Beach and harbour rescue crews want a self-propelled, remote-controlled rescue buoy that reaches a swimmer before a lifeguard can.
We mould plastic floats and deck fittings, and expect to sell 800 a year.

1. **Support.** 35 kg of net buoyancy when fully immersed in fresh water. A person in the water hangs 5 to 15 kg on it, and cold hands must find a hold from any side.
2. **Speed.** Cover 500 m to the casualty in two minutes, unloaded, in calm water. Bring one person back at 1.5 m/s.
3. **Endurance.** 40 minutes afloat at an average of one third of full power, or 10 minutes at full power. Recharged overnight, within 8 hours.
4. **Launch.** Thrown from quays and decks up to 15 m high. It must work at once, whichever way up it lands.
5. **Control.** Works with our 868 MHz handset out to 800 m. It returns by satellite position if the radio link is lost.
6. **Stowage.** Fits a locker 1,150 x 900 x 230 mm, ropes included. One person carries and throws it: 16 kg at most.
7. **Safety.** No child's finger may reach a moving part, tested with the IEC 61032 probes.
8. **Environment.** Sea water from 0 to 25 °C, strong sun, IP68. If the hull is holed, the buoy itself must still float.
9. **Service.** Batteries and drives can be changed in a workshop with hand tools.
10. **Cost.** Works cost under 1,500 euros each, with no more than 150,000 euros of tooling.
11. **Our limits.** Our presses take no part over 300 mm across, and assembly is two people at one bench.

**Design reasoning**

## What the rescue asks

- Outward, 500 m in 120 s is 4.2 m/s. I design for 5 m/s.
- A tow of 500 m at 1.5 m/s takes 5.6 minutes, so one rescue needs about 8 minutes of high power.
- A fall from 15 m ends at 17 m/s. Water stopping at that speed presses with ½ x 1,000 x 17.2² = 0.15 MPa.
- It may land on either face, so hull and drives must be symmetric about a middle plane.

The hull is a U, and each leg's end carries a drive in clear water.

## Keeping the intakes under water

| Choice | Taken | Alternative | Why it loses |
|---|---|---|---|
| Thrust and steering | two fixed jets, 576 mm apart, steered by thrust difference | one jet with a moving nozzle | Equal thrust needs a bell √2 larger, 80 mm in radius. With a person aboard the shafts lie only about 70 mm deep |
| Battery place | one pack in each leg | both in the bow | 3.65 kg moved 415 mm forward shifts the centre of mass by 3.65 x 415 / 13 = 117 mm and lifts the intakes |
| Motor place | sealed can in the intake water | inside the dry leg | 1,150 W in and 1,000 W out leaves 150 W of heat among foam and batteries |
| Hull | one hollow moulding | two injected shells | A shell 1 m long won't fit the presses, and leaves over 3 m of seam to seal |

One jet alone turns the buoy with 103 N x 0.288 m = 30 N m, so no rudder is needed.

## Thrust through gaps that stop a finger

Water enters each housing by four groups of eight slots, each 100 mm long and 4 to 4.4 mm wide. It leaves through a 60 mm outlet with five vanes and two guard rings. The gaps there are at most 5.3 mm at the exit face.

About 1,820 mm² of the outlet stays clear. At 7.5 m/s that passes 13.7 kg/s and gives 13.7 x 7.5 = 103 N a side at rest. At 5 m/s each side still gives 13.7 x 2.5 = 34 N. I estimate the buoy's drag there at 50 to 75 N, against 68 N from both jets.

## Torque, shaft and seals

The 90 mm impeller takes 1.6 N m at 5,800 to 6,000 rpm. The motor is rated at 1.6 N m and peaks at 1.9, so it drives directly and there is no gearbox to seal. The board limits the speed to 6,000 rpm.

- **Shaft.** At its 10 mm hub seat, 1.9 N m gives 16 x 1,900 / (π x 10³) = 10 MPa, before the pin hole's concentration.
- **Thrust.** 0.4 bar over the impeller's disc is 0.04 x 6,360 = 254 N. It passes through the forward 608 bearing and the motor cap to the mount and hull.
- **Tail.** The impeller overhangs the 6001 bearing by about 100 mm. A water-flushed bush in the nozzle therefore steadies the shaft's tail, so that a knock doesn't close the 0.9 mm tip gap.
- **Sealing.** Two lip seals run on a ceramic sleeve. If they fail, the motor floods first.

## Packs braced for a nose landing

Each pack is 22.2 V and 15 Ah, 666 Wh together. At 2,300 W that lasts 17 minutes. At a third of it, 52 minutes.

At an assumed 90 g, a 1.825 kg pack pushes forward with 1.6 kN. A foam buffer takes this first, then the glued tube end and the battery tube. The tube's aft end is flared into the leg's mouth, so the hull holds it over about 310 mm², at 5 MPa, where HDPE yields at some 20 MPa. The 90 g has to be measured in drops.

The tube also carries heat to the wet motor mount. At 52 A a pack makes 52² x 0.018 = 49 W. I estimate 57 °C after a full-power discharge that starts at 35 °C.

## Pieces and how they are made

| Piece | Material | Process | What it asks of the shape |
|---|---|---|---|
| Hull | HDPE, 4 mm | rotomoulded | blind insert holes under unbroken wall; drafted recesses |
| Jet housing | ASA | injection moulded, four slides | slots parallel within each group |
| Nozzle, duct | PA6-GF30 | injection moulded | cores draw along the axis |
| Impellers | aluminium A356 | investment cast, turned | blades don't overlap |
| Mount, can, cap | aluminium 6061-T6 | turned, drilled, anodised | round seats |
| Shaft | stainless 316 | turned, ground | stepped from the collar |
| Battery tube; spacer; buffer | 6063-T6; ABS; foam | sawn from tube | plain rings |
| Bulkhead, box gasket | foam | die cut | flat |
| Hatch cover | ASA | injection moulded | ribs drafted |
| Tray; its lid | ABS; 5052-H32 | laser cut, bent | channels |
| Tube end; control box | ABS; PC | injection moulded | even walls |

The tooling limit decides the hull: a rotomould is a simple tool without a press. It also decides the sawn and bent pieces, which need no mould. Except for impeller and drive pin, both drives share every piece.

Motor sets, bearings, seals, speed controllers, packs, the lower satellite receiver, antennas and connectors are bought.

## Control from either face

The control box sits on a carrier over a hatch in the underside. One 868 MHz antenna stands under each face, and the board switches to the upper one. One satellite receiver looks up and one down.

Each leg's control and charging leads run through the hollow shoulder to the bow. About three turns of slack let a pack come right out with its plug on. The box's connectors have 3, 4, 6 and 8 pins, so they are easily told apart.

## Assembly and service

1. Open the hull, drive in 30 threaded inserts, and slide in the battery tubes.
2. Push a bulkhead over each tube, stand the hull on its legs, pour the foam, then flare the tubes.
3. Fit button, charging socket and vent.
4. Add buffer, pack and spacer to each leg, then the drive with six M5 screws.
5. Slide on each jet housing, with duct and nozzle, and fit its six M4 screws.
6. Lift in the control unit, close the hatch, then add bands and rope.

A pack comes out the same way: housing off, drive off, hatch open and control unit lowered to feed the leads, pull the strap.

## Check against the brief

| Need | Verdict |
|---|---|
| 35 kg net buoyancy | missed by 0.4 kg with foam in the bow: an estimated 48.9 litres displaced, less 13.9 kg with leads, leaves a bare 35.0 kg, and the foam brings it to 34.6 kg. The hull must be longer, by how much has to be worked out, and its buoyancy is to be tested |
| Holds all round | met at the bow and along both sides, by two handholds and a rope tied at seven points; missed astern, where the jets are, and between the legs. A grab line must cross from leg to leg ahead of the intakes, within reach from astern; where it is made fast has to be worked out, as the legs have no eyes on their inner sides; its drag, and whether the intakes catch the hair of whoever holds it, are to be tested |
| 4.2 m/s out, 1.5 m/s with a person | to be tested |
| 40 minutes; 10 at full power | met by calculation with new, warm packs: 52 and 17; whether they keep the 77% of their charge that 40 minutes takes, in water of 0 °C and with age, is to be tested |
| Recharge in 8 h | met: 15 Ah at 4 A is 3.8 h, plus the taper |
| 15 m throw | missed in a flat landing, as the hatch ribs have little left for the water's first slap; the rest is to be tested, above all tail first, when each pack pushes on its mount's six screws |
| Either way up | met in shape, as hull and jets are alike both ways; the switch-over of steering and antennas is to be tested |
| 800 m radio, homing | to be tested |
| Locker, 16 kg | met: about 1,035 x 860 mm over the rope, and 223 high as it lies, 4.4° bow up; 13 kg aimed at, 13.9 by the heaviest estimate, 14.3 with foam in the bow. That leaves 115 mm of length and 7 mm of height for the longer hull |
| Finger safety | met by size: 5.3 mm at most, against a 5.6 mm probe; whether the bars between the slots spread under a push is to be tested |
| Sea water, sun, IP68 | to be tested |
| Floats when holed | about 2.5 kg of lift by estimate, 14.5 with foam in the bow; to be tested |
| Workshop service | met: hex keys of 2.5 and 4 mm undo every screw on the way to a drive or pack, and the leads unplug by hand |
| Cost and tooling | not costed: pieces, labour and tools, among them seven injection moulds, must be priced before release; the rotomould, sawn and bent pieces and shared drives serve it |
| 300 mm press; two people at one bench | met for the press: the largest press moulding is 250 mm; assembly is to be tested |

Still open:

- With a person aboard, the uppermost slots reach the surface, and nothing baffles the chamber. The jets may suck air at full thrust. Where a baffle fits has to be worked out, and the tow at 1.5 m/s tried with it.
- How far the hollow bow dents is unknown. It has to be worked out at 0.15 MPa and above, with the foam that the bow still needs.
- The motor has no torque to spare at its rating. The impeller's torque must be measured, and its pitch cut if it takes more than 1.6 N m.

## A flooded bow would drop the swimmer

- Foam fills only the legs, so a holed buoy falls well short of the 14.5 kg asked of a lifebuoy. The missing 12 kg takes 12 / (1 - 0.032) = 12.4 litres of 32 kg/m³ foam in the bow, weighing 0.4 kg; how it clears the control unit and leads has to be worked out.
- The hatch ribs reach about 40 MPa by estimate in a flat landing, which is close to what ASA bears. The hatch must be stiffened for the water's first slap, which exceeds the steady 0.15 MPa; how has to be worked out.

The model that follows still has the hollow bow, the shorter hull, the weak hatch, no line between the legs and no baffle in the intake chambers. All five must change before release.

design.py (build123d, millimetres) builds the pieces and their assembly, and ends with product, the parts list, where each made piece names the folder of its shop programs. Its other words: bodies: what moves as one, the first standing still; joins: how the copies of a body hold; joints: a tree, each at 0 in the pose drawn; flexible: thin and springy; cables: drawn only; order: each copy with the way it comes from, and how far; show: about six seconds of the product at work; in_place: wound, tied or threaded where it sits; yearly: how many are made in a year; spec: the ratings, loads, sizes and flows of such a product; drives: what moves each axis; tools: tool points with their payload. Part 1 of 3:

FILE: design.py
import functools
import math

from build123d import *

# With the buoy level, x runs from the nozzles' exit to the bow, y to port. It swims with either face up, so the hull is the same above and below its middle plane, but for the hatch.
# The batteries lie far aft in the legs, so that it floats by the stern with its intakes under water: the shafts lie 110 deep when it is empty, and 70 with a person on the handholds, when the uppermost slots come to the surface.

MID_Z = 100  # middle plane
LEG_Y = 288  # jet axes from the centre line
LEG_D = 146
SEAM_X = 235  # where housing and leg meet
REST_TILT = 4.4  # ashore it lies bow up, on both nozzle rings and both legs' ridges

# Hull
HULL_WALL = 4
STEP_COVER = 1.1  # the wall is thicker at the legs' steps
HULL_ACCURACY = 0.1  # modelling tolerance of its faces
ROW_STEP = 25  # between the round rows under the band
# Control net of the hull's upper port quarter, from the band to the centre line.
# A row runs from the inner rim over the deck, the ridge and the wing to the outer rim; a point is x, y and the height over the middle plane.
HULL_NET = [
    [(347, 209, 0), (347, 212, 26), (347, 222, 48), (347, 240, 66), (347, 263, 77), (347, 288, 80), (347, 312, 74), (347, 334, 61), (347, 353, 45), (347, 369, 26), (347, 373, 0)],
    [(402, 201, 0), (402, 203, 29), (402, 216, 53), (402, 236, 71), (402, 260, 84), (402, 288, 91), (402, 311, 83), (402, 330, 61), (402, 356, 45), (402, 377, 27), (402, 381, 0)],
    [(475, 199, 0), (475, 201, 31), (475, 213, 55), (475, 234, 73), (475, 258, 89), (475, 287, 97), (477, 311, 90), (480, 326, 61), (480, 356, 43), (480, 385, 25), (480, 389, 0)],
    [(545, 196, 0), (545, 198, 31), (545, 211, 56), (545, 233, 74), (547, 256, 92), (550, 286, 101), (553, 312, 94), (557, 326, 62), (560, 355, 42), (562, 387, 24), (562, 391, 0)],
    [(587, 195, 0), (587, 197, 31), (588, 210, 56), (592, 232, 74), (599, 255, 93), (609, 285, 102), (618, 311, 94), (626, 325, 63), (630, 350, 39), (634, 379, 24), (635, 383, 0)],
    [(606, 195, 0), (607, 197, 32), (610, 210, 57), (617, 230, 77), (635, 250, 95), (660, 279, 101), (679, 308, 90), (689, 321, 62), (694, 342, 34), (701, 368, 22), (702, 372, 0)],
    [(616, 188, 0), (618, 190, 33), (624, 202, 63), (635, 220, 88), (667, 240, 98), (703, 265, 97), (738, 300, 79), (748, 312, 59), (754, 326, 25), (761, 346, 18), (763, 350, 0)],
    [(634, 172, 0), (637, 174, 35), (646, 183, 68), (661, 198, 96), (700, 221, 101), (749, 249, 92), (786, 293, 39), (795, 307, 35), (802, 318, 26), (808, 327, 14), (810, 330, 0)],
    [(655, 145, 0), (658, 147, 36), (668, 155, 70), (684, 166, 98), (730, 191, 102), (792, 230, 87), (856, 277, 46), (865, 287, 30), (867, 290, 18), (868, 292, 10), (869, 293, 0)],
    [(671, 114, 0), (674, 116, 36), (686, 123, 70), (703, 132, 99), (762, 158, 102), (824, 197, 86), (891, 244, 49), (902, 253, 36), (903, 254, 23), (904, 254, 11), (904, 255, 0)],
    [(686, 79, 0), (689, 80, 36), (701, 85, 71), (720, 91, 99), (792, 115, 102), (865, 150, 92), (936, 188, 54), (949, 196, 40), (950, 196, 27), (951, 197, 13), (951, 197, 0)],
    [(695, 40, 0), (698, 41, 36), (711, 43, 72), (731, 47, 100), (815, 60, 102), (903, 83, 96), (984, 104, 53), (998, 108, 38), (999, 109, 25), (1000, 109, 12), (1000, 109, 0)],
    [(698, 0, 0), (701, 0, 36), (714, 0, 72), (735, 0, 100), (822, 0, 102), (917, 0, 98), (1010, 0, 49), (1026, 0, 36), (1027, 0, 23), (1028, 0, 11), (1029, 0, 0)],
]
SEAM_GAP = 0.8
LEG_END_X = 230  # face that carries the drive; one polished plate of the mould forms it, so it seals as moulded, with no parting line
SPIGOT_D = 137  # enters the housing's collar
LEG_MOUTH_D, MOUTH_SINK_D = 81, 84  # countersunk for the battery tube's flare
MOUNT_PCD, MOUNT_SCREWS = 108, 6
HULL_DRAFT, HANDHOLD_FLARE, RECESS_DRAFT = 3, 5, 15
EDGE_R, POCKET_EDGE_R = 6, 3  # round the handholds; round the rope pockets and the hatch's well
EDGE_FILL = 0.9  # the inside radius behind the edges of pockets and well as a chamfer
HANDHOLD = (739, 333, -18.5)  # its outer side where it is widest: x, y, heading
HANDHOLD_W, HANDHOLD_BOW_R, HANDHOLD_GRIP_R, HANDHOLD_END_R = 28, 130, 800, (8, 10)  # a D: its width at the waist, and the radii of its bowed inner side, its outer side, and its aft and forward ends
# Rope pockets of the port side: the eye's x and y, the heading of the rim's normal, the pocket's width, and from the eye to its back wall.
POCKETS = [(367, 357, 98, 40, 15), (590, 368, 85, 40, 16), (875, 247, 44, 62, 16), (995, 0, 0, 62, 16)]
WEB = 18  # between a pocket's two floors
POCKET_FOOT_R = 6
POCKET_RUN = 40  # straight sides, out through the rim
EYE_D = 9
NOTCH_D, NOTCH_AT = 90, 18  # on the bow each web is hollowed back from the rim, to that distance from its eye
EYE_FLARE = [(0.4, WEB / 2 - 4), (3, WEB / 2 + 0.5)]  # added radius and height from the parting
# Recesses on the middle plane: the floor's x and y, the heading into the hull, the recess's diameter and the hole's.
FITTINGS = {
    "button": (701, 54, 13, 25, 16.2),
    "socket": (704, -54, -13, 36, 20.2),
    "vent": (995, 79, 197, 30, 12.2),  # in the nose, which is clear of the water with either face up
}
PANEL_SEALS, PANEL_SEAL_T = {12: 17, 16: 22, 20: 26}, 2.5  # rubber washers, bore and outside; each back nut is as wide as its washer
BUTTON_HEAD_D, BUTTON_RING = 21, (16, 1.5)  # the head seats on the hull, with an O-ring in a groove under it
BUTTON_DEPTH, BUTTON_PLUG_L, SOCKET_DEPTH = 26, 12, 20  # behind their heads
HATCH_X = 840  # the hatch is in the underside
LAND = 58  # from the middle plane down to the hatch's seal face
WELL = (200, 254, 52)  # length, width, corner radius
OPENING = (144, 160, 16)
HATCH_TRACK, TRACK_W, FACING = (163, 217, 33.5), 9, 0.6  # the seal's track lies inside the screws; it is moulded proud and faced
KEY = 12  # one screw of the hatch and one of the tray stand off their patterns, so that each fits one way only
HATCH_SCREWS = [(x, y) for x in (-88, 88) for y in (-75, -25, 25, 75)] + [(x, side * 115) for side, middle in ((-1, 0), (1, KEY)) for x in (-48, middle, 48)]
TRAY_SCREWS = [(x, side * 89) for side, off in ((-1, 0), (1, KEY)) for x in (-42, 42 - off)]
INSERTS = {4: (7, 1.75, 8, 5.6), 5: (8.5, 2, 10, 7)}  # they tap their own way into blind holes, under an unbroken wall; by thread: outside diameter, outside pitch, length, hole
INSERT_ROOM, PIN_CHAMFER, BOSS_WALL, BOSS_R, BOSS_FOOT = 2, 1.5, 3.7, 5.9, 0.7  # a pin of the mould forms each hole, deeper than its insert, and the melt lays a boss round it
BAND_X, BAND_W, BAND_T, BAND_LAP = 245, 50, 0.3, 15  # the tape's ends overlap on top
SQUEEZED = 0.8  # share of its thickness that a rubber washer keeps

# Grab rope; heights count from the middle plane
ROPE_D = 7
END_KNOT, RIM_KNOT, WING_KNOT = (31, 0, 0), (28, 0, -14), (17, -6, 23)  # where a tie holds the rope, from its eye: out, along the rim, up
TIE_Z = WEB / 2 + 4.4  # where a tie lies on a pocket's floor
OVERHAND = [(0, 6.5, 0), (5.5, 5, 7), (9.5, -3, 7), (6, -8, -0.5), (-0.5, -4, -4), (-6, 0, -0.5), (-15, 0, 0), (-25, 0, 0)]  # half an overhand knot, from its middle
NOOSE_TURNS, NOOSE_W = 3, 11
# The rope hangs differently to starboard (-1) and port (1); a point is x, half breadth and height.
HANDHOLD_KNOT = {-1: (726, 358, 29, -18, -135), 1: (745, 367, -8, -19, 180)}  # place, heading, roll
AFT_BIGHT = {-1: [(400, 393, -3), (435, 396, -7), (470, 396, -4), (503, 391, 12), (540, 388, 22)], 1: [(410, 391, 3), (460, 399, 3), (500, 403, 2), (548, 403, -3)]}
WING_BIGHT = {-1: [(635, 380, 23), (675, 372, 23)], 1: [(640, 391, -11), (685, 383, -5)]}
SHOULDER_BIGHT = {-1: [(785, 336, 22), (820, 323, 16), (850, 308, 6), (876, 289, -6)], 1: [(800, 340, -9), (845, 315, -14), (875, 289, -14)]}
BOW_BIGHT = [(928, 234, -18), (962, 185, -26), (993, 124, -28), (1015, 62, -20)]
TAILS = {-1: ([(334, 397, -23), (346, 388, -7)], (319, 407, -52), (-55, 31, -22), 45), 1: ([], (340, 389, 6), (-45, -5, 7), 30)}  # the way from the noose, its knot's place, its heading, its length

# Jet housing; a drive's pieces are drawn along their own z, which is the buoy's x
DRAFT = math.tan(math.radians(0.6))
RING_L = 22  # the black ring
RING_SEAM_AT, RING_SEAM_W, RING_SEAM_H = 135, 1, 0.2
HOUSING_LINE = [(58.8, RING_L), (61.2, 72), (70, 203), (72.8, 219), (LEG_D / 2, SEAM_X)]  # radius, x
HOUSING_WALL, HOUSING_BLEND_R = 3.5, 60
TAIL_FLANGE_D, TAIL_FLANGE_T = 97.1, 3
TAIL_RIBS, TAIL_RIB_H, TAIL_RIB_R = 4, 0.4, 1  # crush ribs centre duct and nozzle
TAIL_PCD, TAIL_SCREWS = 104, 4
SLOT_GROUPS, SLOTS, SLOT_PITCH, SLOT_W = 4, 8, 8.2, 4.2
SLOT_FROM, SLOT_TO = 77, 177
FLUTE_W, FLUTE = 21, [(26, -0.25), (66, 1.2), (186, 3.4), (195, -0.6)]  # x, depth
FLUTE_BACK = [(76, -0.3), (186, 3), (199, -0.6)]  # the wall follows it inside
COLLAR_SCREWS, COLLAR_SCREW_X = 6, 219
COLLAR_PAD_W, COLLAR_PAD_H = 16, 0.4  # the collar bears on the mount with a pad at each screw, and gives between them
COLLAR_RECESS_D, COLLAR_SEAT_R = 11, 71
COLLAR_SLEEVE, COLLAR_HOLE_D, COLLAR_PLAY = (4.2, 6, 3), 6.1, 0.1  # each screw tightens on a steel sleeve, not on the plastic: bore, outside, length

# Nozzle, duct and impeller
RING_TAIL_D = 115.4
DUCT_D, DUCT_WALL = 91.5, 2.4
ROOT_R, HEAD_SEAT_D = DUCT_WALL / 2, 5.8  # in the nozzle's inside corners, which leave a flat seat under each screw
OUTLET_D = 60  # the jet leaves at 7.5 m/s, half as fast again as the buoy runs
BELL_X, BELL_R = 52, 10.5
VANES, VANE_L, VANE_HUB_D = 5, 21, 22
TAIL_BUSH, TAIL_BUSH_FLANGE = (6, 8, 6), (12, 1)  # runs in water, and keeps the impeller centred in its duct when the tail is knocked: bore, outside, length
TAIL_BUSH_X, TAIL_BUSH_GRIP, TAIL_BUSH_PLAY, FLUSH_D = 10, 0.1, 0.15, 5  # the jet's pressure flushes it through the hub's floor
GUARD_RINGS, GUARD_T, GUARD_L = 2, 1.6, 7  # gaps under 5.5 keep a child's finger out of the outlet, to IEC 61032
DUCT_BOSS_D = 6.4
IMPELLER_D, IMPELLER_PITCH, BLADES, BLADE_WRAP = 90, 36, 3, 96
IMPELLER_X, HUB_L, HUB_D, HUB_TAPER = 25, 30, 26, 5
BLADE_MID = 17  # along the hub
BLADE_FOIL = [(1.3, 1.1), (2.2, 1.3), (3.2, 1.6), (4.1, 1.9), (4.8, 2.1), (5, 2.2), (4.6, 2), (3.2, 1.6), (1, 1)]  # thickness along the axis at root and tip, in even steps from tail to nose
BLADE_NOSE_R = 0.5
BLADE_TAIL = BLADE_MID - IMPELLER_PITCH * BLADE_WRAP / 720  # the tails are cast as thin as they fill
TIP_STOCK = 0.5  # the blades' tips are turned
PIN_D, PIN_SLOT_DEPTH = 3, 4  # the pin lies clear of the slot's floor and carries torque only
PORT, STARBOARD = -1, 1  # the impellers' hands
PIN_L = {PORT: 20, STARBOARD: 16}  # the starboard impeller can't seat on the port pin, so the pair can't be swapped

# Motor mount
MOUNT_L, MOUNT_WEB, MOUNT_CUP_D = 16, 6, 122
MOUNT_HOLE_D, MOUNT_WASHER = 6.8, (5.3, 10, 1)  # the holes take up 1.6% of scatter in the hull's shrinkage, under ISO 7089 M5 washers
MOUNT_D = 2 * (COLLAR_SEAT_R - COLLAR_SLEEVE[2])
LEG_RING, LEG_GROOVE_DEPTH, LEG_GROOVE_W = (84, 5), 3.7, 6.6  # O-ring against the leg's end: bore, cord; its groove to ISO 3601
PILOT_D, PILOT_L = 77.5, 6  # enters the battery tube in heat paste
ANODE_D, ANODE_T, ANODE_AT = 18, 9, (0, -51.5)
CAP_SINK, CAP_PLAY = 2, 0.1  # the recess that centres the motor
MOTOR_SCREWS = [(x, y) for x in (-16.5, 16.5) for y in (-9.5, 9.5)]
COUNTERBORE_D, COUNTERBORE_DEPTH = 8, 4.5
MOTOR_CABLE_D, LEAD_Y, LEAD_HOLE_D = 8, 17.5, 10  # the motor's cable, in a rubber bush
ESC, ESC_Y, ESC_HOLES, EAR_T = (52, 30, 24), -9, 60, 2.5  # speed controller
ESC_HOLE_DEPTH = 7.5
PLUG_IN, PLUG_OUT, PLUG_GRIP = 7, 9, 0.06
PLUGS = {"Supply": (26, 11, PLUG_OUT), "Motor": (17, 16, PLUG_OUT), "Battery": (18, 10, 12), "Charging": (13, 7.5, PLUG_OUT)}  # length, width, height
ESC_SOCKETS = {"Supply": (-11.5, -6), "Motor": (16, -6)}
MOUNT_X = LEG_END_X - MOUNT_WEB  # the web's wet face
MOUNT_TOP = LEG_END_X + PILOT_L

# Motor
STATOR_D, STATOR_BORE, STACK, END_TURNS, STATOR_SLOTS = 54, 30, 40, 7, 12
ROTOR_D, ROTOR_BORE, POLES = 28.8, 12, 8
AFT_BEARING, FORE_BEARING = (12, 28, 8, 17.1), (8, 22, 7, 12.5)  # 6001 and 608: bore, outside, width, the inner ring's outside
SEAL_D, SEAL_W, SEAL_SEAT = 26, 7, 15  # DIN 3760 15 x 26 x 7, two in a row with grease between them
SEAL_SLEEVE, SLEEVE_GLUE = (12, 15, 20), 0.06  # the lips run on ceramic, which doesn't pit: bore, outside, length
WAVE_H, WAVE_RATED_H = 1.2, 1.4  # the wave washer's room, and the height at which it gives 40 N; free it stands 3.4 high
CAN_D, CAN_L, CAN_FLANGE_T, NOSE_D, NOSE_L = 60, 96, 4.5, 31, 25
FLANGE_D, FLANGE_PCD, FLANGE_SCREWS = 74, 67, 4
STATOR_DEPTH, CAN_ROOM_D, CAN_ROOM_DEPTH, CAN_NECK_D = 60, 51, 69, 18
AFT_BEARING_DEPTH = 78  # from the can's mouth to the bearing's aft face
CAP_T, CAP_SPIGOT_L, CAP_SEAT_DEPTH, CAP_RELIEF_D, CAP_HOLE_DEPTH = 6, 9, 8, 16, 10.5
CORD, GROOVE_DEPTH, GROOVE_W, GROOVE_AT = 2, 1.55, 2.7, 3  # O-ring grooves to ISO 3601
CAN_RING, FACE_RING = 51, 56  # the O-rings' bores
CAN_X = MOUNT_X + CAP_SINK - CAP_T  # the can's mouth
STACK_X = CAN_X - STATOR_DEPTH
BEARINGS_X = (CAN_X - AFT_BEARING_DEPTH, CAN_X - CAP_SPIGOT_L + CAP_SEAT_DEPTH - FORE_BEARING[2])
SHAFT_X, SHAFT_COLLAR_D, SHAFT_THREAD, SHAFT_THREAD_L, SHAFT_RELIEF = 4, 15, 8, 14, (6.2, 2.5)
JOURNAL_L, JOURNAL_LEAD = 9, 1
HUB_BORE = 10
RAMP, SEAL_LEAD = math.tan(math.radians(20)), 0.95  # the slope that the seals' lips ride up, and their lead-in, to DIN 3760
K5, SLIP = 0.004, 0.03  # on the shaft: under the bearings; under the impeller, and the bonded sleeve and rotor
PIN_X = IMPELLER_X + HUB_L - PIN_SLOT_DEPTH / 2
WASHER, THRUST_WASHER = (8.4, 16, 1.6), (10.5, 20, 2)  # ISO 7089 M8 and M10
SHOULDER_X = IMPELLER_X + HUB_L + THRUST_WASHER[2]  # the nut, at 5 N m, clamps hub and thrust washer against this shoulder
BREAK = 0.5  # lead-in chamfers

# Batteries and reserve buoyancy
BATTERY_X, BATTERY_D, BATTERY_L = 310, 77, 230
STRAP_W, STRAP_T, STRAP_L = 12, 1, 48  # the loop that draws a battery out ends 32 inside the leg's mouth
STRAP_BAR_D, STRAP_BAR_H = 5, 5
SPACER_WALL = 1.5
BUFFER_D, BUFFER_BORE, BUFFER_T, BUFFER_GAP = 70, 30, 60, 55  # between a battery and its tube's end
# At 52 A a pack makes 49 W, and its tube passes 0.25 W/K to the wet mount: a whole charge at full power warms it from 35 to 57 C in water of 25 C.
TUBE_X, TUBE_D, TUBE_WALL = LEG_END_X + 0.3, 80, 1
TUBE_BORE = TUBE_D - 2 * TUBE_WALL
FLARE_D = MOUTH_SINK_D - 2 * (TUBE_X - LEG_END_X)
FLARE_BORE = FLARE_D - 2 * math.sqrt(2) * TUBE_WALL
TUBE_END_X = BATTERY_X + BATTERY_L + BUFFER_GAP
TUBE_END_T, TUBE_END_SKIRT, SKIRT_WALL, GLUE_GAP = 3.5, 8, 3, 0.1
LOOM_HOLE_D = 25  # passes the leads' plugs
BULKHEAD_X, BULKHEAD_T = 490, 10  # it centres the battery tube in the leg
BULKHEAD_GRIP, TUBE_GRIP = 1.2, 1  # cut over size: all round, and round the tube
POUR_Y, POUR_D = 224, 24
FOAM_GRAMS = 106  # a side, at 32 kg/m3

# Hatch
HATCH_CORD, HATCH_GAP, HATCH_GROOVE_W, HATCH_RIB = 5, 3.7, 6.6, 1.7  # the seal lies between two ribs
COVER, COVER_ROOM = (196, 250, 50), (144, 198, 24)
COVER_WALL, COVER_LIP, COVER_LIP_T = 3, 5, 2
CROWN_R, CROWN_X = 600, -55  # the cover follows the hull's crown
COVER_RIBS, RIB_GAP = (-44, -34, 34, 44), 0.8  # from wall to wall, against the water's blow; their ends stand that far off the tray, and catch it when the buoy lands on its hatch
ARCH_L, ARCH_H, ARCH_R = 74, 9, 16  # the ribs arch over the leads of the lower receiver and antenna
HATCH_SLEEVE, WIDE_WASHER = (4.2, 6, 7), (4.3, 12, 1)  # each screw tightens an ISO 7093 washer and a steel sleeve on its insert: bore, outside, length
HATCH_FLOAT, HATCH_SIDE_FLOAT, STOP_WALL = 1.7, 0.7, 2  # the sleeves stand in slots that point at the cover's middle, and take up 1% of scatter in shrinkage and 40 K
DOME_H = MID_Z - LAND - HATCH_GAP - COVER_WALL

# Carrier of the control box
TRAY_T, LID_T = 4, 2  # the tray is plastic, for the antenna under it; each is bent to an inside radius of its thickness
TRAY_HALF, TRAY_L, TRAY_H, TONGUE = 65, 120, 61, (108, 192, 8)
TRAY_SLEEVE, TRAY_HOLE_D = (4.2, 6, TRAY_T), 8  # the holes round the screws' sleeves take up 1% of scatter in the hull's shrinkage
FINGER_HOLES, FINGER_D = [(-8, -22), (-8, 22)], 26
RELIEF_D = 20  # where the tongues leave the walls, so that they flex without a notch
RELIEFS = [(i * TONGUE[0] / 2, j * (TRAY_L + RELIEF_D) / 2) for i in (-1, 1) for j in (-1, 1)]
LID_L, LID_LEG, LID_PLAY = 104, 22, 0.1
SIDE_SCREW_Y, SIDE_SCREW_Z, TRAY_INSERT_D = 36, 53, 5
LID_WASHER = (4.3, 9, 0.8)  # ISO 7089 M4
TRAY_Z = MID_Z - LAND - TRAY_T
DECK_Z = 106  # the tray lid's top
LID_HALF = TRAY_HALF + LID_PLAY + LID_T
CLINCH = {3: (4.2, 6.3, 1.5)}  # by thread: hole, body, height
CLEAR = {3: 3.4, 4: 4.5}  # ISO 273 medium

# Electrics
BOX_FLANGE, BOX_ROOM, BOX_H, BOX_WALL = (126, 104, 12), (98, 76, 6), 44, 2.4
BOX_GASKET_T, BOX_GAP, BOX_STOP_D = 2.4, 1.6, 6.4
BOX_SCREWS = [(i * x, j * y) for x, y in ((56.5, 26), (22, 45.5)) for i in (-1, 1) for j in (-1, 1)]
BOARD, BOARD_T, POST_D, POST_H, PILOT_HOLE_D = (92, 70, 4), 1.6, 6, 9, 2.3
BOARD_SCREWS = [(x, y) for x in (-41, 41) for y in (-30, 30)]
SOCKETS = {"port": (-30, -20), "starboard": (-30, 0), "button": (-30, 20), "receiver": (-9, -20)}  # on the board
CONNECTORS = {"port": (21, 26), "starboard": (-19, -26), "button": (1, -26), "receiver": (21, -26)}  # in the cover, each on a pigtail to its socket
CONNECTOR_PINS, CONTACT_PCD, CONTACT_D, CONTACT_L = {"port": 6, "starboard": 8, "button": 3, "receiver": 4}, 3.4, 0.6, 4
CONNECTOR_H, CONNECTOR_BACK, ELBOW_H, ELBOW_L = 8, 7, 11, 22  # M8 sockets and angled plugs, to IEC 61076-2-104
GLANDS_AT = {"upper": (-19, 26), "lower": (1, 26)}  # each over an antenna's socket; the MMCX plugs pass their bores
GLANDS = {12: (14, 19, 6.5, 6), 16: (18, 21, 9, 10)}  # by thread: spanner, height, bore, the thread's length
GLAND_HOLE_D, GLAND_NUT_T = 12.3, 2.8
GLAND_SEALS, GLAND_SEAL_T = {12: 16, 16: 20}, 1  # a rubber washer under each gland and connector: bore, outside
LOOM_D, LOOM_R = 5, 16  # the control and charging leads down each leg, and their bends
LOOM_X, LOOM_Y, SHOULDER_R = 750, 117, 100  # where they leave the bow, and their sweep through the shoulder
SLACK_R, SLACK_TURNS = 24, 3  # coiled in the bow, so that a battery comes right out of its leg with its plug on
SUPPLY_LEADS, SUPPLY_R = [(5.5, "black", 1), (5.5, "red", -5), (3.5, "white", -10)], 17  # diameter, colour and place along the supply plug
PHASE_D, PHASE_R = 3.4, 14  # the motor cable's three cores
RECEIVER, RECEIVER_X = (36, 36, 11), 35
AERIAL, AERIAL_X = (12, 60, 28), -39  # one stands under each face of the hull, each on plastic and 50 from the tray's lid


def circle_of(d, count, first=0):
    """Points evenly round a circle of that diameter, the first at that angle."""
    return [(d / 2 * math.cos(a), d / 2 * math.sin(a)) for a in (math.radians(first + 360 * k / count) for k in range(count))]


ON_FLOOR = (Align.CENTER, Align.CENTER, Align.MIN)
HANGING = (Align.CENTER, Align.CENTER, Align.MAX)


def half_section(*points, rounded=(), radius=0):
    """The sketch of a round piece, from radii and heights; the corners listed as rounded get that radius."""
    with BuildSketch(Plane.XZ) as section:
        with BuildLine():
            Polyline(*points, close=True)
        make_face()
        for corner in rounded:
            fillet(section.vertices().sort_by_distance(corner)[0], radius)
    return section.sketch


def grown(outline, by):
    length, width, corner = outline
    return length + 2 * by, width + 2 * by, corner + by


def tapped(d, pitch, depth):
    """The room of a blind tapped hole under z = 0, drilled to that depth."""
    core, thread = (d - pitch) / 2, depth - 2 * pitch
    with BuildPart() as hole:
        revolve(half_section((0, 0), (d / 2, 0), (d / 2, -thread), (core, -thread), (core, -depth), (0, -depth - core * math.tan(math.radians(20)))), Axis.Z)
    return hole.part


def blend(points, t, slope=False):
    """The point, or the slope, at t of the even cubic B-spline over these control points; t counts from the second one."""
    k = min(int(t), len(points) - 4)
    s = t - k
    shares = (-3 * (1 - s) ** 2, 9 * s * s - 12 * s, -9 * s * s + 6 * s + 3, 3 * s * s) if slope else ((1 - s) ** 3, 3 * s**3 - 6 * s * s + 4, -3 * s**3 + 3 * s * s + 3 * s + 1, s**3)
    return tuple(sum(w * p[i] for w, p in zip(shares, points[k:k + 4])) / 6 for i in range(3))


@functools.cache
def hull_net():
    """The net with the round rows under the band; it runs one point past both rims and past the centre line."""
    count = len(HULL_NET[0])
    step = math.pi / (count - 1)
    r = LEG_D / 2 * 3 / (2 + math.cos(step))
    rows = [[(SEAM_X + SEAM_GAP + k * ROW_STEP, LEG_Y - r * math.cos(i * step), r * math.sin(i * step)) for i in range(count)] for k in range(-1, 4)]
    rows += [*HULL_NET, [(x, -y, z) for x, y, z in HULL_NET[-2]]]
    under = lambda x, y, z: (x, y, -z)
    return [[under(*row[1]), *row, under(*row[-2])] for row in rows]


def hull_arch(t, wall):
    """Points from rim to rim at row t of the net, three to a span, a wall's thickness under the skin."""
    arch, along = ([blend(column, t, slope) for column in zip(*hull_net())] for slope in (False, True))
    spots = [i / 3 for i in range(3 * (len(arch) - 3) + 1)]
    return [Vector(blend(arch, s)) - Vector(blend(along, s)).cross(Vector(blend(arch, s, True))).normalized() * wall for s in spots]


@functools.cache
def hull_blank(wall):
    """The plain upper port quarter: one skin through three arches to a row of the net, closed at the leg's end, the centre line and the middle plane."""
    start = STEP_COVER * wall / ROW_STEP
    rows = [start, *(k / 3 for k in range(1, 3 * (len(hull_net()) - 3) + 1))]
    skin = Face.make_surface_from_array_of_points([hull_arch(t, wall) for t in rows], HULL_ACCURACY / 3, min_deg=3, max_deg=3)
    planes = (Plane.YZ.offset(SEAM_X + SEAM_GAP + STEP_COVER * wall), Plane.XZ, Plane.XY)
    (leg,), (centre,), rims = ([edge for edge in skin.edges() if plane.contains(edge @ 0.5, 0.001)] for plane in planes)
    chords = [Edge.make_line(end @ 0, end @ 1) for end in (leg, centre)]
    return Solid(Shell([skin, Face(Wire([leg, chords[0]])), Face(Wire([centre, chords[1]])), Face(Wire(rims + chords))]))


def doubled(upper, lower):
    """The two port quarters and their mirror images, as one solid."""
    skin = [face for face in upper.faces() + lower.faces() if not any(face.geom_type == GeomType.PLANE and plane.contains(face.center(), 0.001) for plane in (Plane.XZ, Plane.XY))]
    return Solid(Shell(skin + Compound(skin).mirror(Plane.XZ).faces()))


def pocket_places():
    """The seven rope pockets from starboard aft round to port aft: each eye's place, with x pointing out of the rim."""
    return [Pos(x, side * y) * Rot(Z=side * heading) for side, rows in ((-1, POCKETS[:-1]), (1, POCKETS[::-1])) for x, y, heading, *_ in rows]


def fitting_place(name):
    """A recess's floor, with z pointing out of the hull."""
    x, y, heading, *_ = FITTINGS[name]
    return Pos(x, y) * Rot(Z=heading) * Rot(Y=-90)


def leg_ends():
    """The legs' end faces, with z pointing out."""
    return [Pos(LEG_END_X, side * LEG_Y) * Rot(Y=-90) for side in (1, -1)]


def insert_places():
    """Each insert's thread and its place in the hull, with z pointing out."""
    below = [(4, Pos(HATCH_X + x, y, -LAND) * Rot(X=180)) for x, y in HATCH_SCREWS + TRAY_SCREWS]
    return below + [(5, end * Pos(spot)) for end in leg_ends() for spot in circle_of(MOUNT_PCD, MOUNT_SCREWS, 30)]


def plug(length, width, corner, height, foot, grow=0, draft=HULL_DRAFT):
    """What forms a recess: a rounded block that stands on z = 0 and widens upward, with a radius at its foot; grow makes it larger all round."""
    out = grow * math.tan(math.radians(45 - draft / 2))
    with BuildPart() as block:
        with BuildSketch(Plane.XY.offset(-grow)):
            if length == width:
                Circle(width / 2 + out)
            elif corner:
                RectangleRounded(length + 2 * out, width + 2 * out, corner + out)
            else:
                SlotOverall(length + 2 * out, width + 2 * out)
        extrude(amount=height + grow, taper=-draft)
        fillet(block.faces().sort_by(Axis.Z)[0].edges(), foot + grow)
    return block.part


def eye_core(d, grow):
    """What forms a rope eye, or the notch in a web: narrowest at the parting, flared to both sides."""
    side = [(d / 2 + grow + out, z - grow / 3) for out, z in EYE_FLARE]
    side.append((0, side[-1][1]))
    with BuildPart() as core:
        revolve(half_section((d / 2 + grow, 0), *side, *((r, -z) for r, z in side[::-1])), Axis.Z)
    return core.part


def handhold_core(grow):
    """What forms a handhold's upper half: a D that is narrowest at the parting, with its outer side on y = 0."""
    out = grow + MID_Z * math.tan(math.radians(HANDHOLD_FLARE))
    with BuildPart() as core:
        with BuildSketch(Plane((0, 0, MID_Z), (1, 0, 0), (0, 0, -1))) as outline:
            with Locations((0, HANDHOLD_W - HANDHOLD_BOW_R)):
                Circle(HANDHOLD_BOW_R + out)
            with Locations((0, HANDHOLD_GRIP_R)):
                Circle(HANDHOLD_GRIP_R + out, mode=Mode.INTERSECT)
            for end, r in zip((0, -1), HANDHOLD_END_R):
                fillet(outline.vertices().sort_by(Axis.X)[end], r + out)
        extrude(amount=MID_Z + 1, taper=HANDHOLD_FLARE)
    return core.part


def leg_spigot(wall):
    """The step at a leg's end that enters the housing's collar, or the room in it."""
    r, length = SPIGOT_D / 2 - wall, SEAM_X + SEAM_GAP - LEG_END_X
    side = [(r - 0.8, 0), (r + 0.9, 0.72 * length), (r + wall + 0.3, length + 0.6)] if wall else [(r - 2, 0), (r, 2), (r, length)]
    with BuildPart() as spigot:
        revolve(half_section((0, 0), *side, (0, side[-1][1])), Axis.Z)
    return spigot.part


def sunk(blank, cuts, wall, radius):
    """The blank less the cuts, rounded where these meet the skin."""
    with BuildPart() as part:
        add(blank, clean=False)
        before = set(part.edges())
        add(cuts, clean=False, mode=Mode.SUBTRACT)
        skin, sides = (set(part.faces().filter_by(GeomType.BSPLINE, reverse=other).edges()) - before for other in (False, True))
        rims = [edge for edge in part.edges() if edge in skin and edge in sides and not any(plane.contains(edge @ 0.5, 0.001) for plane in (Plane.XY, Plane.XZ))]
        rims = [edge for edge in rims if any(cut.distance_to(edge @ 0.5) < HULL_ACCURACY for cut in cuts)]
        if radius > wall:
            fillet(rims, radius - wall)
        else:
            chamfer(rims, EDGE_FILL)
    return part.part


def hull_quarter(wall):
    """The upper port quarter with its rope pockets, eyes and handhold."""
    port = pocket_places()[len(POCKETS) - 1:]
    pockets = [place * Pos((width + POCKET_RUN) / 2 - back, 0, WEB / 2) * plug(width + POCKET_RUN, width, 0, MID_Z, POCKET_FOOT_R, wall) for place, (*_, width, back) in zip(port, POCKETS[::-1])]
    eyes = [place * Rot(Z=-90) * eye_core(EYE_D, wall) for place in port]
    notches = [place * Pos(NOTCH_AT + NOTCH_D / 2) * eye_core(NOTCH_D, wall) for place in port[:2]]
    x, y, heading = HANDHOLD
    handhold = Pos(x, y) * Rot(Z=heading) * handhold_core(wall)
    rounded = sunk(sunk(hull_blank(wall), [handhold], wall, EDGE_R), pockets, wall, POCKET_EDGE_R)
    with BuildPart() as quarter:
        add(rounded, clean=False)
        add(eyes + notches, clean=False, mode=Mode.SUBTRACT)
    return quarter.part


def insert_room(thread, wall=0):
    """An insert's moulded hole; with wall, its boss."""
    *_, length, hole = INSERTS[thread]
    r, foot = hole / 2 + wall, HULL_WALL + BOSS_FOOT
    with BuildPart() as room:
        Cylinder(r, length + INSERT_ROOM + wall, align=HANGING)
        end = room.edges().sort_by(Axis.Z)[0]
        if wall:
            fillet(end, BOSS_R)
            Cone(r, r + foot, foot, align=HANGING)
        else:
            chamfer(end, PIN_CHAMFER)
    return room.part


def recess_plug(name, grow=0):
    d = FITTINGS[name][3]
    return fitting_place(name) * plug(d, d, 0, 30, 2, grow, RECESS_DRAFT)


def seal_track(wall=0):
    """The facing stock on the hatch seal's track; with wall, the hollow that it leaves behind it."""
    with BuildPart() as track:
        with BuildSketch(Plane((HATCH_X, 0, wall - LAND), (1, 0, 0), (0, 0, -1))):
            RectangleRounded(*grown(HATCH_TRACK, wall / 2))
            RectangleRounded(*grown(HATCH_TRACK, -TRACK_W - wall / 2), mode=Mode.SUBTRACT)
        extrude(amount=FACING, taper=70)
    return track.part


@functools.cache
def hull_body(wall=0):
    """The hull's outside as faced; with wall, the room inside it."""
    well = Pos(HATCH_X, 0, -LAND) * Rot(X=180) * plug(*WELL, MID_Z - LAND + 5, 2, wall)
    upper = hull_quarter(wall)
    whole = doubled(upper, sunk(upper.mirror(Plane.XY), [well], wall, POCKET_EDGE_R))
    recesses, spigot = [recess_plug(name, wall) for name in FITTINGS], Rot(Y=90) * leg_spigot(wall)
    hollow, bosses = seal_track(wall), {thread: insert_room(thread, min(wall, BOSS_WALL)) for thread in INSERTS}
    with BuildPart() as body:
        add([whole, *(Pos(LEG_END_X + wall, side * LEG_Y) * spigot for side in (1, -1))], clean=False)
        add(recesses, clean=False, mode=Mode.SUBTRACT)
        if wall:
            add(hollow, clean=False)
        add([place * bosses[thread] for thread, place in insert_places()], clean=False, mode=Mode.SUBTRACT)
    return body.part


def hull_holes():
    """Place and diameter of each drilled hole."""
    return [(end, LEG_MOUTH_D) for end in leg_ends()] + [(fitting_place(name), hole) for name, (*_, hole) in FITTINGS.items()]


def toleranced(part):
    """The part, with the hull's tolerance on its faces."""
    for face in part.faces():
        face.wrapped.TShape().Tolerance(HULL_ACCURACY)
    return part


@functools.cache
def make_hull():
    outside, room = hull_body(), hull_body(HULL_WALL)
    with BuildPart() as openings:
        with BuildSketch(Plane((HATCH_X, 0, -LAND))):
            RectangleRounded(*OPENING)
        for place, d in hull_holes():
            with BuildSketch(Plane(place)):
                Circle(d / 2)
        extrude(amount=HULL_WALL + 2, both=True)
        with Locations(*leg_ends()):
            Cone(MOUTH_SINK_D / 2 - 2, MOUTH_SINK_D / 2 + 2, 4)
    with BuildPart() as hull:
        add(outside, clean=False)
        add(room, clean=False, mode=Mode.SUBTRACT)
        add(openings.part, clean=False, mode=Mode.SUBTRACT)
    return toleranced(hull.part)


def housing_radius(x):
    (r0, x0), (r1, x1) = next(pair for pair in zip(HOUSING_LINE, HOUSING_LINE[1:]) if x <= pair[1][1])
    return r0 + (r1 - r0) * (x - x0) / (x1 - x0)


def collar_places():
    """The collar screws' seats, with z pointing out."""
    return [Rot(Z=90 + 360 * k / COLLAR_SCREWS) * Pos(COLLAR_SEAT_R, 0, COLLAR_SCREW_X) * Rot(Y=90) for k in range(COLLAR_SCREWS)]


def slot_blades(width=SLOT_W):
    """One group of intake slots, as the blades of a slide that draws along x."""
    blades = []
    for k in range(SLOTS):
        y = (k - (SLOTS - 1) / 2) * SLOT_PITCH
        tip = math.sqrt((housing_radius(SLOT_FROM) - HOUSING_WALL - 1) ** 2 - (abs(y) + SLOT_W / 2) ** 2)
        with BuildPart() as blade:
            with BuildSketch(Plane.YZ.offset(tip)):
                with Locations((y, (SLOT_FROM + SLOT_TO) / 2)):
                    RectangleRounded(width - 0.3, SLOT_TO - SLOT_FROM, 1)
            extrude(amount=LEG_D / 2 + 5 - tip, taper=-1)
        blades.append(blade.part)
    return blades


def flutes(rows, wall=0):
    """What scoops the flutes between the slot groups, a wall's thickness under the skin."""
    half = 0.65 * FLUTE_W
    with BuildPart() as scoop:
        for x, depth in rows:
            r = housing_radius(x) - wall
            floor, edge = r - depth, math.sqrt(r**2 - (FLUTE_W / 2) ** 2) - min(depth, 0)
            rise = (edge - floor) * (2 * half / FLUTE_W) ** 2
            with BuildSketch(Plane.XY.offset(x)):
                with BuildLine():
                    Bezier((floor + rise, -half), (floor - rise, 0), (floor + rise, half))
                    Polyline((floor + rise, half), (r + half, half), (r + half, -half), (floor + rise, -half))
                make_face()
        loft(ruled=True)
    return [place * scoop.part for place in PolarLocations(0, SLOT_GROUPS, 45)]


def housing_skin():
    """The housing's outside as one solid, with its four flutes and the collar screws' recesses."""
    scoops = flutes(FLUTE)
    with BuildPart() as skin:
        with BuildSketch(Plane.XZ) as outline:
            with BuildLine():
                Polyline(*HOUSING_LINE, (0, SEAM_X), (0, RING_L), close=True)
            make_face()
            fillet(outline.vertices().filter_by(lambda corner: RING_L + 1 < corner.Y < SEAM_X - 1), HOUSING_BLEND_R)
        revolve(axis=Axis.Z)
        add(scoops, mode=Mode.SUBTRACT)
        with Locations(*collar_places()):
            Cone(COLLAR_RECESS_D / 2 - 1.3, COLLAR_RECESS_D / 2 + 1.3, 4, align=ON_FLOOR, mode=Mode.SUBTRACT)
    return skin.part


def housing_room(wall=HOUSING_WALL):
    """The housing's inside: the collar's bore with its stop for the mount, the intake chamber, and the holes in the tail flange."""
    stop, flange, bore = MOUNT_X + MOUNT_WEB - MOUNT_L, RING_L + TAIL_FLANGE_T, (MOUNT_D + COLLAR_PLAY) / 2 + COLLAR_PAD_H
    inside = [(housing_radius(x) - wall, x) for x in (HOUSING_LINE[2][1], HOUSING_LINE[1][1], flange)]
    scoops = flutes(FLUTE_BACK, wall)
    with BuildPart() as room:
        revolve(half_section((0, SEAM_X), (SPIGOT_D / 2 + 1.5, SEAM_X), (bore + (MOUNT_L - 1) * DRAFT, LEG_END_X - 1), (bore, stop), (inside[0][0] + 0.15, stop), *inside, (TAIL_FLANGE_D / 2, flange), (TAIL_FLANGE_D / 2, RING_L), (0, RING_L)), Axis.Z)
        add(scoops, mode=Mode.SUBTRACT)
        with BuildSketch(Plane.XY.offset(stop)):
            with PolarLocations(bore, COLLAR_SCREWS, 90):
                Rectangle(HOUSING_WALL, COLLAR_PAD_W)
            Circle(bore - COLLAR_PAD_H, mode=Mode.SUBTRACT)
        extrude(amount=MOUNT_L - 2, taper=math.degrees(DRAFT), mode=Mode.SUBTRACT)
        with Locations((0, 0, RING_L)):
            with PolarLocations(TAIL_FLANGE_D / 2 - TAIL_RIB_H + TAIL_RIB_R, TAIL_RIBS):
                Cylinder(TAIL_RIB_R, TAIL_FLANGE_T, align=ON_FLOOR, mode=Mode.SUBTRACT)
            with PolarLocations(TAIL_PCD / 2, TAIL_SCREWS, 45):
                Cylinder(CLEAR[3] / 2, TAIL_FLANGE_T, align=ON_FLOOR)
    return room.part


def make_jet_housing():
    """Cone with four groups of intake slots, four flutes and a screwed collar."""
    skin, room, blades = housing_skin(), housing_room(), slot_blades()
    with BuildPart() as housing:
        add(skin)
        add(room, mode=Mode.SUBTRACT)
        with Locations(*collar_places()):
            Hole(COLLAR_HOLE_D / 2, HOUSING_WALL)
        with PolarLocations(0, SLOT_GROUPS):
            add(blades, clean=False, mode=Mode.SUBTRACT)
    return housing.part


def make_nozzle():
    """The black ring: a converging outlet with straightening vanes, whose hub holds the tail bush; its screws sit in the channel round the outlet."""
    bore, outlet, pilot, hub = DUCT_D / 2, OUTLET_D / 2, DUCT_D / 2 + DUCT_WALL, VANE_HUB_D / 2
    floor, tip, tail = RING_L - DUCT_WALL, RING_L + TAIL_FLANGE_T / 2 - 0.1, RING_TAIL_D / 2
    with BuildPart() as vane:
        for z, thick in ((0, DUCT_WALL), (VANE_L, DUCT_WALL / 2)):
            reach = outlet + (bore - outlet) * z / tip + 1
            with BuildSketch(Plane.XY.offset(z)):
                with Locations((hub - 1, 0)):
                    Rectangle(reach - hub + 1, thick, align=(Align.MIN, Align.CENTER))
        loft()
    with BuildPart() as seam:
        for r, z in ((tail, BREAK), (HOUSING_LINE[0][0], floor)):
            with BuildSketch(Plane((r, 0, z))):
                Rectangle(2 * RING_SEAM_H, RING_SEAM_W + 2 * z * DRAFT)
        loft()
    boss, seat = TAIL_BUSH_FLANGE[0] / 2, (TAIL_BUSH[1] - TAIL_BUSH_GRIP) / 2
    channel, well = [(outlet + (bore - outlet) * floor / tip + DUCT_WALL, floor), (tail - 2.3, floor)], [(hub - 2.3, DUCT_WALL), (boss + 0.1, DUCT_WALL)]
    with BuildPart() as nozzle:
        revolve(half_section((outlet, 0), (outlet + DUCT_WALL, 0), *channel, (tail - 2, 0), (tail - BREAK, 0), (tail, BREAK), (HOUSING_LINE[0][0], floor), HOUSING_LINE[0], (pilot, RING_L), (pilot, tip - BREAK), (pilot - BREAK, tip), (bore, tip),
                             rounded=channel, radius=ROOT_R), Axis.Z)
        revolve(half_section((FLUSH_D / 2, 0), (hub + 0.4, 0), (hub, tip), (hub - 2, tip), *well, (boss, TAIL_BUSH_X), (seat + 0.3, TAIL_BUSH_X), (seat, TAIL_BUSH_X - BREAK), (seat, DUCT_WALL), (FLUSH_D / 2, DUCT_WALL),
                             rounded=well, radius=ROOT_R), Axis.Z)
        with PolarLocations(0, VANES, 90):
            add(vane.part)
        fillet(nozzle.edges().filter_by(lambda edge: abs(abs((edge @ 1 - edge @ 0).Z) - VANE_L) < 0.01), ROOT_R)
        with PolarLocations(0, 2, RING_SEAM_AT):
            add(seam.part)
        for k in range(1, GUARD_RINGS + 1):
            r = hub - GUARD_T / 2 + (outlet - hub + GUARD_T) * k / (GUARD_RINGS + 1)
            revolve(half_section((r - GUARD_T / 2, 0), (r + GUARD_T / 2, 0), (r + GUARD_T / 3, GUARD_L), (r - GUARD_T / 3, GUARD_L)), Axis.Z)
        with Locations((0, 0, RING_L)), PolarLocations(TAIL_PCD / 2, TAIL_SCREWS, 45):
            Hole(CLEAR[3] / 2)
            with Locations((0, 0, -DUCT_WALL)):
                Cylinder(HEAD_SEAT_D / 2, ROOT_R, align=HANGING, mode=Mode.SUBTRACT)
    return nozzle.part


def duct_section(inset, to_axis=False):
    """The duct's wall from inset under its bore to its outside, or all that lies within that inset."""
    foot, throat = RING_L + TAIL_FLANGE_T / 2 + 0.1, DUCT_D / 2 + (BELL_X - RING_L) * DRAFT
    lip = throat + BELL_R
    with BuildSketch(Plane.XZ) as section:
        with BuildLine():
            ends = []
            for wall in (inset,) if to_axis else (inset, DUCT_WALL):
                ends.append(((DUCT_D / 2 + wall, foot), (lip, BELL_X + BELL_R - wall)))
                Line(ends[-1][0], (throat + wall, BELL_X))
                RadiusArc((throat + wall, BELL_X), ends[-1][1], BELL_R - wall)
            if to_axis:
                Polyline(ends[0][0], (0, foot), (0, ends[0][1][1]), ends[0][1])
            else:
                for pair in zip(*ends):
                    Line(*pair)
        make_face()
    return section.sketch


def make_duct():
    """Bell-mouthed shroud round the impeller; its bosses take the nozzle's screws through the housing's flange."""
    seat, top = RING_L + TAIL_FLANGE_T, BELL_X + BELL_R
    with BuildPart() as duct:
        with BuildSketch(Plane.XY.offset(seat)):
            with PolarLocations(TAIL_PCD / 2 - DUCT_BOSS_D / 2, TAIL_SCREWS, 45):
                SlotCenterToCenter(DUCT_BOSS_D, DUCT_BOSS_D)
        extrude(amount=top - DUCT_WALL - seat, taper=-0.6)
        revolve(duct_section(DUCT_WALL / 2, True), Axis.Z, mode=Mode.SUBTRACT)
        revolve(duct_section(0), Axis.Z)
        with Locations((0, 0, seat)), PolarLocations(TAIL_PCD / 2, TAIL_SCREWS, 45):
            Cylinder(PILOT_HOLE_D / 2, POST_H, align=ON_FLOOR, mode=Mode.SUBTRACT)
            with Locations((0, 0, POST_H)):
                Cone(1.75, 1.75 + (top - seat) * DRAFT, top - seat, align=ON_FLOOR, mode=Mode.SUBTRACT)
    return duct.part


def blade_section(angle, hand, corners):
    """A section in the plane through the axis at that angle, from radii and heights over the blade's helicoid."""
    turn, z = math.radians(hand * angle), BLADE_MID + IMPELLER_PITCH * angle / 360
    return Face(Wire.make_polygon([(r * math.cos(turn), r * math.sin(turn), z + over) for r, over in corners]))


def impeller_casting(hand):
    sections = []
    for k, (root, tip) in enumerate(BLADE_FOIL, -4):
        reach = IMPELLER_D / 2 + TIP_STOCK - 5 * (k / 4) ** 4
        flank = [(HUB_D / 2 - 1, root), (HUB_D / 2 + 1.5, root / 2), (reach, tip / 2)]
        sections.append(blade_section(BLADE_WRAP * k / 8, hand, [(r, -over) for r, over in flank] + flank[::-1]))
    with BuildPart() as blade:
        loft(sections)
        nose = blade.faces().filter_by(GeomType.PLANE).sort_by(Axis.Z)[-1]
        fillet(nose.edges().sort_by(SortBy.LENGTH)[-4:], BLADE_NOSE_R)
    with BuildPart() as casting:
        revolve(half_section((0, 0), (VANE_HUB_D / 2, 0), (HUB_D / 2, HUB_TAPER), (HUB_D / 2, HUB_L), (0, HUB_L)).rotate(Axis.Z, 180), Axis.Z)
        with PolarLocations(0, BLADES):
            add(blade.part)
    return casting.part

def impeller(hand):
    casting = impeller_casting(hand)
    with BuildPart() as wheel:
        add(casting)
        Cylinder(IMPELLER_D / 2, 2 * HUB_L + 2, rotation=(0, 0, 180), mode=Mode.INTERSECT)
        with BuildSketch():
            Circle(IMPELLER_D)
            Circle(HUB_D / 2 + BREAK, mode=Mode.SUBTRACT)
        extrude(amount=BLADE_TAIL, mode=Mode.SUBTRACT)
        with Locations((0, 0, HUB_L)):
            CounterSinkHole(HUB_BORE / 2, HUB_BORE / 2 + BREAK, counter_sink_angle=90)
        with BuildSketch(Plane.XY.offset(HUB_L)):
            SlotCenterToCenter(PIN_L[hand], PIN_D + 0.1)
        extrude(amount=-PIN_SLOT_DEPTH, mode=Mode.SUBTRACT)
    return wheel.part


def make_starboard_impeller():
    return impeller(STARBOARD)


def make_port_impeller():
    return impeller(PORT)


def make_motor_mount():
    """Closes the leg and carries motor, controller and housing; z = 0 is the web's wet face."""
    r, cup, pilot, rim, top = MOUNT_D / 2, MOUNT_CUP_D / 2, PILOT_D / 2, MOUNT_WEB - MOUNT_L, MOUNT_WEB + PILOT_L
    recess, blind = FLANGE_D / 2, tapped(3, 0.5, ESC_HOLE_DEPTH)
    with BuildPart() as mount:
        revolve(half_section((0, CAP_SINK), (recess, CAP_SINK), (recess, BREAK), (recess + BREAK, 0), (cup, 0), (cup, rim + BREAK), (cup + BREAK, rim), (r - BREAK, rim), (r, rim + BREAK),
                             (r, MOUNT_WEB), (pilot, MOUNT_WEB), (pilot, top - 1), (pilot - 1, top), (0, top)), Axis.Z)
        with BuildSketch(Plane.XY.offset(MOUNT_WEB)):
            Circle((sum(LEG_RING) + LEG_GROOVE_W) / 2)
            Circle((sum(LEG_RING) - LEG_GROOVE_W) / 2, mode=Mode.SUBTRACT)
        extrude(amount=-LEG_GROOVE_DEPTH, mode=Mode.SUBTRACT)
        with Locations((0, 0, top)):
            with PolarLocations(MOUNT_PCD / 2, MOUNT_SCREWS):
                Hole(MOUNT_HOLE_D / 2)
            with Locations(*MOTOR_SCREWS):
                CounterBoreHole(CLEAR[4] / 2, COUNTERBORE_D / 2, COUNTERBORE_DEPTH)
            with Locations((0, LEAD_Y)):
                Hole(16 / 2)  # M16 x 1.5
            with Locations(ANODE_AT):
                Hole(4 / 2)  # M4
            with Locations((0, ESC_Y)), GridLocations(ESC_HOLES, 0, 2, 1):
                add(blind, mode=Mode.SUBTRACT)
        with Locations(*[Pos(Z=-MOUNT_X) * place for place in collar_places()]):
            Cylinder(4 / 2, COLLAR_SEAT_R - cup + 1, align=HANGING, mode=Mode.SUBTRACT)  # M4
    return mount.part


def make_motor_can():
    """Holds the stator, the aft bearing and both lip seals; z = 0 is its mouth."""
    bore, seat, seal, flange, neck, floor = STATOR_D / 2, AFT_BEARING[1] / 2, SEAL_D / 2, FLANGE_D / 2, CAN_NECK_D / 2, AFT_BEARING_DEPTH + WAVE_H
    with BuildPart() as can:
        revolve(half_section((0, 0), (flange, 0), (flange, -CAN_FLANGE_T), (CAN_D / 2, -CAN_FLANGE_T), (CAN_D / 2, NOSE_L - CAN_L), (NOSE_D / 2, -CAN_L), (0, -CAN_L)), Axis.Z)
        revolve(half_section((0, 0), (bore + 0.7, 0), (bore, -2), (bore, -STATOR_DEPTH), (CAN_ROOM_D / 2, -STATOR_DEPTH), (CAN_ROOM_D / 2, -CAN_ROOM_DEPTH), (seat + BREAK, -CAN_ROOM_DEPTH), (seat, -CAN_ROOM_DEPTH - BREAK), (seat, -floor), (neck, -floor),
                             (neck, SEAL_SEAT - CAN_L), (seal, SEAL_SEAT - CAN_L), (seal, 1 - CAN_L), (seal + 0.4, -CAN_L), (0, -CAN_L)), Axis.Z, mode=Mode.SUBTRACT)
        with PolarLocations(FLANGE_PCD / 2, FLANGE_SCREWS, 45):
            Hole(CLEAR[3] / 2)
    return can.part


def make_motor_cap():
    """Holds the thrust bearing and seals against can and mount; z = 0 is the face that the can meets."""
    spigot, seat, flange, end = STATOR_D / 2 - SLIP, FORE_BEARING[1] / 2, (FLANGE_D - CAP_PLAY) / 2, -CAP_SPIGOT_L
    groove, floor = STATOR_D / 2 - GROOVE_DEPTH, CAP_SEAT_DEPTH - CAP_SPIGOT_L
    blind = tapped(4, 0.7, CAP_HOLE_DEPTH)
    with BuildPart() as cap:
        revolve(half_section((0, CAP_T), (flange - BREAK, CAP_T), (flange, CAP_T - BREAK), (flange, 0), (spigot, 0), (spigot, -GROOVE_AT), (groove, -GROOVE_AT), (groove, -GROOVE_AT - GROOVE_W), (spigot, -GROOVE_AT - GROOVE_W), (spigot, end + 1), (spigot - BREAK, end),
                             (seat + BREAK, end), (seat, end + BREAK), (seat, floor), (CAP_RELIEF_D / 2, floor), (CAP_RELIEF_D / 2, floor + 1), (0, floor + 1)), Axis.Z)
        with BuildSketch(Plane.XY.offset(CAP_T)):
            Circle((FACE_RING + CORD + GROOVE_W) / 2)
            Circle((FACE_RING + CORD - GROOVE_W) / 2, mode=Mode.SUBTRACT)
        extrude(amount=-GROOVE_DEPTH, mode=Mode.SUBTRACT)
        with Locations((0, 0, CAP_T)):
            with PolarLocations(FLANGE_PCD / 2, FLANGE_SCREWS, 45):
                Hole(3 / 2)  # M3
            with Locations((0, LEAD_Y)):
                Hole(LEAD_HOLE_D / 2)
            with Locations(*MOTOR_SCREWS):
                add(blind, mode=Mode.SUBTRACT)
    return cap.part


def shaft_steps():
    """Diameter and forward end of each step: tail journal, thread, hub seat, sleeve seat, aft bearing seat, collar, rotor seat, forward bearing seat."""
    aft, fore = BEARINGS_X
    steps = [(TAIL_BUSH[0] - TAIL_BUSH_PLAY, SHAFT_X + JOURNAL_L), (SHAFT_THREAD, SHAFT_X + JOURNAL_L + SHAFT_THREAD_L), (HUB_BORE - SLIP, SHOULDER_X), (AFT_BEARING[0] - SLIP, aft - 1),
             (AFT_BEARING[0] + K5, aft + AFT_BEARING[2]), (SHAFT_COLLAR_D, STACK_X), (ROTOR_BORE - SLIP, fore), (FORE_BEARING[0] + K5, fore + FORE_BEARING[2])]
    return [(d, x - SHAFT_X) for d, x in steps]


def make_shaft():
    with BuildPart() as shaft:
        start = 0
        for d, end in shaft_steps():
            with Locations((0, 0, start)):
                Cylinder(d / 2, end - start, align=ON_FLOOR)
            start = end
        rings = [level.sort_by(SortBy.RADIUS)[-1] for level in shaft.edges().filter_by(GeomType.CIRCLE).group_by(Axis.Z)]
        chamfer([rings[k] for k in (1, 2, -2, -1)], BREAK)
        chamfer(shaft.edges().sort_by(Axis.Z)[0], JOURNAL_LEAD)
        with BuildSketch(Plane.XY.offset(JOURNAL_L + SHAFT_THREAD_L)):
            Circle(SHAFT_THREAD)
            Circle(SHAFT_RELIEF[0] / 2, mode=Mode.SUBTRACT)
        extrude(amount=-SHAFT_RELIEF[1], mode=Mode.SUBTRACT)
        with Locations(Pos(Z=PIN_X - SHAFT_X) * Rot(Y=90)):
            Hole(PIN_D / 2)
    return shaft.part


def make_seal_sleeve():
    bore, outside, length = SEAL_SLEEVE
    inner, r = (bore + SLEEVE_GLUE) / 2, outside / 2
    with BuildPart() as sleeve:
        revolve(half_section((inner, 0), (r - SEAL_LEAD, 0), (r, SEAL_LEAD / RAMP), (r, length), (inner + BREAK, length), (inner, length - BREAK)), Axis.Z)
    return sleeve.part


def make_tail_bush():
    """Its flange seats on z = 0."""
    (bore, outside, length), (flange, thick) = TAIL_BUSH, TAIL_BUSH_FLANGE
    with BuildPart() as bush:
        Cylinder(flange / 2, thick, align=ON_FLOOR)
        Cylinder(outside / 2, length - thick, align=HANGING)
        chamfer(bush.edges().sort_by(Axis.Z)[0], 0.3)
        with Locations((0, 0, thick)):
            CounterSinkHole(bore / 2, bore / 2 + 0.3, counter_sink_angle=90)
    return bush.part


def stator_slots():
    with BuildSketch() as slots:
        with PolarLocations(STATOR_BORE / 2 + 5, STATOR_SLOTS):
            Trapezoid(7.5, 7.5, 75, rotation=90)
    return slots.sketch


def make_stator():
    with BuildPart() as stack:
        with BuildSketch():
            Circle(STATOR_D / 2 - SLIP)
            Circle(STATOR_BORE / 2, mode=Mode.SUBTRACT)
            with PolarLocations(STATOR_BORE / 2, STATOR_SLOTS):
                Rectangle(4, 1.5, mode=Mode.SUBTRACT)
        extrude(amount=STACK)
        extrude(stator_slots(), STACK, mode=Mode.SUBTRACT)
    return stack.part


def make_winding():
    inner, outer = STATOR_BORE / 2 + 1, CAN_ROOM_D / 2 - 1
    with BuildPart() as winding:
        extrude(stator_slots(), STACK)
        for z, way in ((0, -1), (STACK, 1)):
            revolve(half_section(*[(r, z + way * h) for r, h in ((inner, 0), (outer, 0), (outer, END_TURNS - 2), (outer - 2, END_TURNS), (inner + 1, END_TURNS), (inner, END_TURNS - 1))]), Axis.Z)
    return winding.part


def make_rotor():
    with BuildPart() as rotor:
        with BuildSketch():
            Circle(ROTOR_D / 2)
            Circle(ROTOR_BORE / 2, mode=Mode.SUBTRACT)
            with PolarLocations(ROTOR_D / 2, POLES):
                Rectangle(6, 1, mode=Mode.SUBTRACT)
        extrude(amount=STACK)
    return rotor.part


def ring(bore, outside, width):
    with BuildPart() as part:
        with BuildSketch():
            Circle(outside / 2)
            Circle(bore / 2, mode=Mode.SUBTRACT)
        extrude(amount=width)
    return part.part


def make_bearing_inner_ring(bore, outside, width, shoulder):
    blank = ring(bore, shoulder, width)
    with BuildPart() as inner:
        add(blank)
        with Locations((0, 0, width / 2)):
            Torus((bore + outside) / 4, (outside - bore) / 7 + 0.02, mode=Mode.SUBTRACT)
    return inner.part


def make_bearing_outer_ring(bore, outside, width, shoulder):
    """With its seals and balls."""
    blank = ring(shoulder + 0.5, outside, width)
    with BuildPart() as outer:
        add(blank)
        with Locations((0, 0, width / 2)):
            Torus((bore + outside) / 4, (outside - bore) / 7)
    return outer.part


def make_wave_washer():
    """At its rated height, which reaches into both faces that it presses on."""
    thick = 0.3
    wave = (WAVE_RATED_H - thick) / 2
    rims = [Edge.make_spline([(x, y, wave + wave * math.cos(3 * math.atan2(y, x))) for x, y in circle_of(d, 36)], periodic=True) for d in (23, 27.6)]
    with BuildPart() as washer:
        extrude(Face.make_surface_from_curves(*rims), thick, dir=(0, 0, 1))
    return washer.part


def make_lip_seal():
    """z = 0 is its closed back; the sprung lip faces +z."""
    r, out = SEAL_SLEEVE[1] / 2, SEAL_D / 2
    with BuildPart() as seal:
        revolve(half_section((out - 0.5, 0), (out, 0.7), (out, SEAL_W - 0.7), (out - 0.5, SEAL_W), (out - 2, SEAL_W), (out - 2, 2), (r + 2.1, 2), (r + 1.8, 3), (r + 2.9, 4.6), (r + 2.1, 6.6), (r + 1.6, 6.6), (r - 0.2, 5), (r + 1.4, 2), (r + 1.5, 0)), Axis.Z)
    return seal.part


def make_o_ring(bore, cord_d=CORD):
    with BuildPart() as o_ring:
        Torus((bore + cord_d) / 2, cord_d / 2)
    return o_ring.part


def hatch_dome(wall):
    """The room under the cover's dome, larger all round by wall."""
    with BuildPart() as dome:
        with BuildSketch():
            RectangleRounded(*grown(COVER_ROOM, wall))
        extrude(amount=DOME_H + COVER_WALL + 1, taper=HULL_DRAFT)
        with Locations((CROWN_X, 0, DOME_H - CROWN_R)):
            Cylinder(CROWN_R + wall, COVER[1], rotation=(90, 0, 0), mode=Mode.INTERSECT)
        fillet(dome.faces().filter_by(GeomType.CYLINDER).sort_by(SortBy.AREA)[-1].edges(), 5 + wall)
    return dome.part
